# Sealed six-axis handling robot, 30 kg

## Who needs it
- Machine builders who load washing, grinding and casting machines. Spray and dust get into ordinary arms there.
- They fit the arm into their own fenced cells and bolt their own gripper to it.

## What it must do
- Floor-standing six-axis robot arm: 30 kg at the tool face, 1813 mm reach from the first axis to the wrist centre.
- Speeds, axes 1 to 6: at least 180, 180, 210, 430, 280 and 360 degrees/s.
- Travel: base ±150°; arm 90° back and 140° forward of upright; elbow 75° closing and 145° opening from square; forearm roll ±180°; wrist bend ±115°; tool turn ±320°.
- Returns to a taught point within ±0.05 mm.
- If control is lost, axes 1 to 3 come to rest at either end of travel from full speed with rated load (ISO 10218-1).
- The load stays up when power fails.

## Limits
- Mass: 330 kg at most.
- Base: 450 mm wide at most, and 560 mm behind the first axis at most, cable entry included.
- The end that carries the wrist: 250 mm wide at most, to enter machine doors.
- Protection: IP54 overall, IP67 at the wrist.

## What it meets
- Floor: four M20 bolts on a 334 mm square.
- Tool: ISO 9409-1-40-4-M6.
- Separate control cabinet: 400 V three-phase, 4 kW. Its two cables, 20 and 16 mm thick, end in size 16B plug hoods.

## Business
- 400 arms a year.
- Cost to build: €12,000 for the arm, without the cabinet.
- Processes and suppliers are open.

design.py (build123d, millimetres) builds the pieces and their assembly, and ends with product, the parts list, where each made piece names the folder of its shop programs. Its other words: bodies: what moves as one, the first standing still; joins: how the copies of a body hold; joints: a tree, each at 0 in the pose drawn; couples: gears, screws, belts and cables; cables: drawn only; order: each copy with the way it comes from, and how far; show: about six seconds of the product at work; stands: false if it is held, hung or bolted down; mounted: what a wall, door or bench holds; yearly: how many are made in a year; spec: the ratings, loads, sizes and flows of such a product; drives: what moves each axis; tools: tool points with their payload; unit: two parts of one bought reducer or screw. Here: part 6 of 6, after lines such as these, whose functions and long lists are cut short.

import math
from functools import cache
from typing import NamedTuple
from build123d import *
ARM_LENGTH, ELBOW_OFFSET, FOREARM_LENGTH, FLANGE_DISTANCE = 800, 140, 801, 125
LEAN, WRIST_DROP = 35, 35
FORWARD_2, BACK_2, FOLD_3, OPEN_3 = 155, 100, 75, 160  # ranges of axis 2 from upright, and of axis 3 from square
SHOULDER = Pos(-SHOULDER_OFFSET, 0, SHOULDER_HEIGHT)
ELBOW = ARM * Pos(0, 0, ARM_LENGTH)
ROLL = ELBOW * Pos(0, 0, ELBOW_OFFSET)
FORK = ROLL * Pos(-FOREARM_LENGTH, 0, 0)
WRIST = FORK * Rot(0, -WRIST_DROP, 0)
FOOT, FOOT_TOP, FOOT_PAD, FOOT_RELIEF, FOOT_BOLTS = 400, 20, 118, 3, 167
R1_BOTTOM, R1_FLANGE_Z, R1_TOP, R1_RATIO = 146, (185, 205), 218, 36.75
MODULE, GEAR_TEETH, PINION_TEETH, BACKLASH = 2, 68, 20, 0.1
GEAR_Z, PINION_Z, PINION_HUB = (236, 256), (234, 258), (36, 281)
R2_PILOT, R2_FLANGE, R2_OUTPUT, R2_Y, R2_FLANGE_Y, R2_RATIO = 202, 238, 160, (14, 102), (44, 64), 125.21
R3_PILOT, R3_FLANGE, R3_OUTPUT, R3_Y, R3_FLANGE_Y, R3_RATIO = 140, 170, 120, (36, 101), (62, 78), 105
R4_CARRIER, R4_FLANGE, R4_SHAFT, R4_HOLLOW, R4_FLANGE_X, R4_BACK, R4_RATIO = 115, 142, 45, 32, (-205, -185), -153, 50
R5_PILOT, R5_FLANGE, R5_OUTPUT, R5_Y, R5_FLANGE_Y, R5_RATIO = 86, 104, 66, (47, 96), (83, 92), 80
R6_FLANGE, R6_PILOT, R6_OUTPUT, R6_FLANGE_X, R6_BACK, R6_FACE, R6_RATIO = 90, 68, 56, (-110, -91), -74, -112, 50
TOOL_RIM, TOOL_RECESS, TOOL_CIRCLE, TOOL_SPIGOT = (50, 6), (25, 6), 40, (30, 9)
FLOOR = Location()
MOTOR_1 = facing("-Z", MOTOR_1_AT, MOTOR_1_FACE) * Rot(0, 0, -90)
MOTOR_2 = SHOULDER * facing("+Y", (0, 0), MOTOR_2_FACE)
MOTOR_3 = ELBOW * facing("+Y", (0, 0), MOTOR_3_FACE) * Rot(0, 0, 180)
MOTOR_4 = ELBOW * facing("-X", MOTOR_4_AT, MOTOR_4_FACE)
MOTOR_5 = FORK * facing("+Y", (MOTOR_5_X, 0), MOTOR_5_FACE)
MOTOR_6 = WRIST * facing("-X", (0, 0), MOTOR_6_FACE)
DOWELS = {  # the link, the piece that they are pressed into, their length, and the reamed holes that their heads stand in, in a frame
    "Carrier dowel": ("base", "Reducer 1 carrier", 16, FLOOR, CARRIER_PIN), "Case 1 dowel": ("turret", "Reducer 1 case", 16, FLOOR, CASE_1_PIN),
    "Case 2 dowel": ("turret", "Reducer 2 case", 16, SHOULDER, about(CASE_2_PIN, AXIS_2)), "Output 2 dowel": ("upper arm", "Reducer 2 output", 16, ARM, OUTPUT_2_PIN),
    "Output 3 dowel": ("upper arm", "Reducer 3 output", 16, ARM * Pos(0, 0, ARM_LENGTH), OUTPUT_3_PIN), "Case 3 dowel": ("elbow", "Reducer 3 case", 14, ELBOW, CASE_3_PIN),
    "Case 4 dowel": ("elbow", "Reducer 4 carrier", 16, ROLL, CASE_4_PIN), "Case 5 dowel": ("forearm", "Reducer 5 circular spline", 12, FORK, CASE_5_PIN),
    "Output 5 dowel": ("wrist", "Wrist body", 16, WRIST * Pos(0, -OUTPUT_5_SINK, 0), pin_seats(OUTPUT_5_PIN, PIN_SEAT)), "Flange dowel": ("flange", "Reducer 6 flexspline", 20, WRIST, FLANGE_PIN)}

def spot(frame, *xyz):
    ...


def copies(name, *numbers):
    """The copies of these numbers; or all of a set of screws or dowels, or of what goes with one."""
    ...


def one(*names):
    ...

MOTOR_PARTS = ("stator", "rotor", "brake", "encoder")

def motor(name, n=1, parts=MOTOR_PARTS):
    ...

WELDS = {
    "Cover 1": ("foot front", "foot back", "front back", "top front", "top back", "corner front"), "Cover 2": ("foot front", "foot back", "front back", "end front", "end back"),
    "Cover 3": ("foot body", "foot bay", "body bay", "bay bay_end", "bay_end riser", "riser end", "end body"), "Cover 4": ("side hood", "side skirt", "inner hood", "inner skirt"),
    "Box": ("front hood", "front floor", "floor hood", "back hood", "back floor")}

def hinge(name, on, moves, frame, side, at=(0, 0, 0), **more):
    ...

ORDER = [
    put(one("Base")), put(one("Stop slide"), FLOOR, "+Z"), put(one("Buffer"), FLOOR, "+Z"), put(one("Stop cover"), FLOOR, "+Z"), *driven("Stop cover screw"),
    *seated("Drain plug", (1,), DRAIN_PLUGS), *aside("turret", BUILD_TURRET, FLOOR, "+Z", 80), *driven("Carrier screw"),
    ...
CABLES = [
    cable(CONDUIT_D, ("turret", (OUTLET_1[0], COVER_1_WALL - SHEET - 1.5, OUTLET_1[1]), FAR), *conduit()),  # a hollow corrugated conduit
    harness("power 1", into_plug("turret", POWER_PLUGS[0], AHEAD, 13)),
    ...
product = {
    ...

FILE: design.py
    "joins": [
        *[[*one(*[f"{name} {part.replace('_', ' ')}" for part in pair.split()]), "weld"] for name, pairs in WELDS.items() for pair in pairs],
        *[[*pair, "press"] for pair in (
            one("Tube seal", "Turret"), one("Input 2 seal", "Turret"), one("Input 3 seal", "Elbow housing"), one("Cheek seal", "Forearm"), one("Input 6 seal", "Wrist adapter"),
            one("Bearing inner ring", "Centre gear"), ("Bearing outer ring-2", "Forearm-1"), one("Drop grommet", "Elbow housing"), one("Window grommet", "Elbow housing"),
            one("Wrist grommet", "Wrist body"), one("Ring bush", "Hollow ring"), one("Harness clamp", "Harness bracket"),
            *[(plug, "Upper arm-1") for plug in copies("Core plug", 1, 2)], *[(bush, "Cable tube-1") for bush in copies("Tube bush", 1, 2)],
            *[(dowel, f"{seat}-1") for name, (_, seat, *_) in DOWELS.items() for dowel in copies(name)])]],
    "joints": [
        hinge("axis 1", "base", "turret", FLOOR, "+Z", (0, 0, R1_FLANGE_Z[0]), range=[-170, 170]),
        hinge("axis 2", "turret", "upper arm", SHOULDER, "-Y", (0, R2_FLANGE_Y[1], 0), range=[LEAN - BACK_2, LEAN + FORWARD_2]),
        hinge("axis 3", "upper arm", "elbow", ELBOW, "-Y", (0, R3_FLANGE_Y[1], 0), range=[-OPEN_3, FOLD_3]),
        hinge("axis 4", "elbow", "forearm", ROLL, "-X", (R4_FLANGE_X[1], 0, 0), range=[-200, 200]),
        hinge("axis 5", "forearm", "wrist", FORK, "-Y", range=[-130 - WRIST_DROP, 130 - WRIST_DROP]),
        hinge("axis 6", "wrist", "flange", WRIST, "-X", (R6_FLANGE_X[0], 0, 0), range=[-360, 360]),
        hinge("centre gear", "turret", "centre gear", FLOOR, "+Z", (0, 0, GEAR_Z[0])), hinge("motor 1", "turret", "rotor 1", MOTOR_1, "-Z"),
        hinge("motor 2", "turret", "rotor 2", MOTOR_2, "-Z"), hinge("motor 3", "elbow", "rotor 3", MOTOR_3, "-Z"),
        hinge("generator 4", "elbow", "generator 4", ROLL, "-X", (R4_BACK, 0, 0)), hinge("motor 4", "elbow", "rotor 4", MOTOR_4, "+Z"),
        hinge("generator 5", "forearm", "generator 5", FORK, "-Y", (0, R5_FLANGE_Y[0], 0)), hinge("motor 5", "forearm", "rotor 5", MOTOR_5, "-Z"),
        hinge("motor 6", "wrist", "rotor 6", MOTOR_6, "+Z")],
    # A reducer's teeth are not drawn: "between" names its input and its output
    "couples": [
        {"follows": "centre gear", "drive": "axis 1", "ratio": -R1_RATIO, "between": one("Reducer 1 sun", "Reducer 1 carrier"), "unit": True},
        {"follows": "motor 1", "drive": "centre gear", "ratio": -GEAR_TEETH / PINION_TEETH, "between": one("Pinion", "Centre gear")},
        {"follows": "motor 2", "drive": "axis 2", "ratio": R2_RATIO, "between": one("Reducer 2 input gear", "Reducer 2 output"), "unit": True},
        {"follows": "motor 3", "drive": "axis 3", "ratio": -R3_RATIO, "between": one("Reducer 3 input gear", "Reducer 3 output"), "unit": True},
        {"follows": "generator 4", "drive": "axis 4", "ratio": R4_RATIO, "between": one("Reducer 4 input shaft", "Reducer 4 case"), "unit": True},
        *[{"follows": follower, "drive": f"axis {n}", "ratio": -ratio, "between": one(f"Reducer {n} wave generator", f"Reducer {n} flexspline"), "unit": True}
          for follower, n, ratio in (("generator 5", 5, R5_RATIO), ("motor 6", 6, R6_RATIO))],
        {"follows": "motor 4", "drive": "generator 4", "between": one("Roll pulley", "Hollow pulley"), "belt": "Roll belt-1"},
        {"follows": "motor 5", "drive": "generator 5", "between": copies("Wrist pulley", 1, 2), "belt": "Wrist belt-1"}],
    # Each rating is the lesser of the reducer's and of the motor's through the gearing, at 0.8 (cycloidal) or 0.75 (strain wave, or cycloidal behind a belt).
    # The controller holds axis 2's peak to what reducer 1 takes in tilt.
    "drives": [{"joint": f"axis {n}", "by": motor(*which, MOTOR_PARTS[:2]), "rated": rated, "peak": peak, "speed": speed, "brake": True} for n, which, rated, peak, speed in (
        (1, ("Large motor", 1), 1176, 2940, 206), (2, ("Large motor", 2), 1432, 3500, 206), (3, ("Elbow motor", 1), 495, 1237, 238),
        (4, ("Roll motor", 1), 89, 265, 480), (5, ("Wrist motor", 1), 76, 178, 320), (6, ("Wrist motor", 2), 33, 73, 407))],
    "tools": [{"on": "Tool flange-1", "at": spot(WRIST, -FLANGE_DISTANCE, 0, 0), "payload_kg": 30}],
    "cables": CABLES,
    "order": ORDER,
    "show": [
        {"move": {"axis 1": -60, "axis 2": 75, "axis 3": 0, "axis 5": 15}, "seconds": 1.4},
        {"move": {"axis 2": 40, "axis 3": -15, "axis 5": 65}, "seconds": 0.8},
        {"move": {"axis 1": 120, "axis 4": 180, "axis 5": -80, "axis 6": 270}, "seconds": 1.6},
        {"move": {"axis 2": 70, "axis 3": 20, "axis 6": -120}, "seconds": 1.2},
        {"move": {f"axis {n}": 0 for n in range(1, 7)}, "seconds": 1.4}],
    "stands": False,  # four M20 bolts, which are the user's, hold it to the floor
    "mounted": ["Base-1"],
    "spec": {"grams": 284000, "volts": 400, "watts": 4000, "ip": 54, "mates": [["Base-1", f"holes {2 * FOOT_BOLTS}"], ["Tool flange-1", f"PCD {TOOL_CIRCLE}"]]},
}
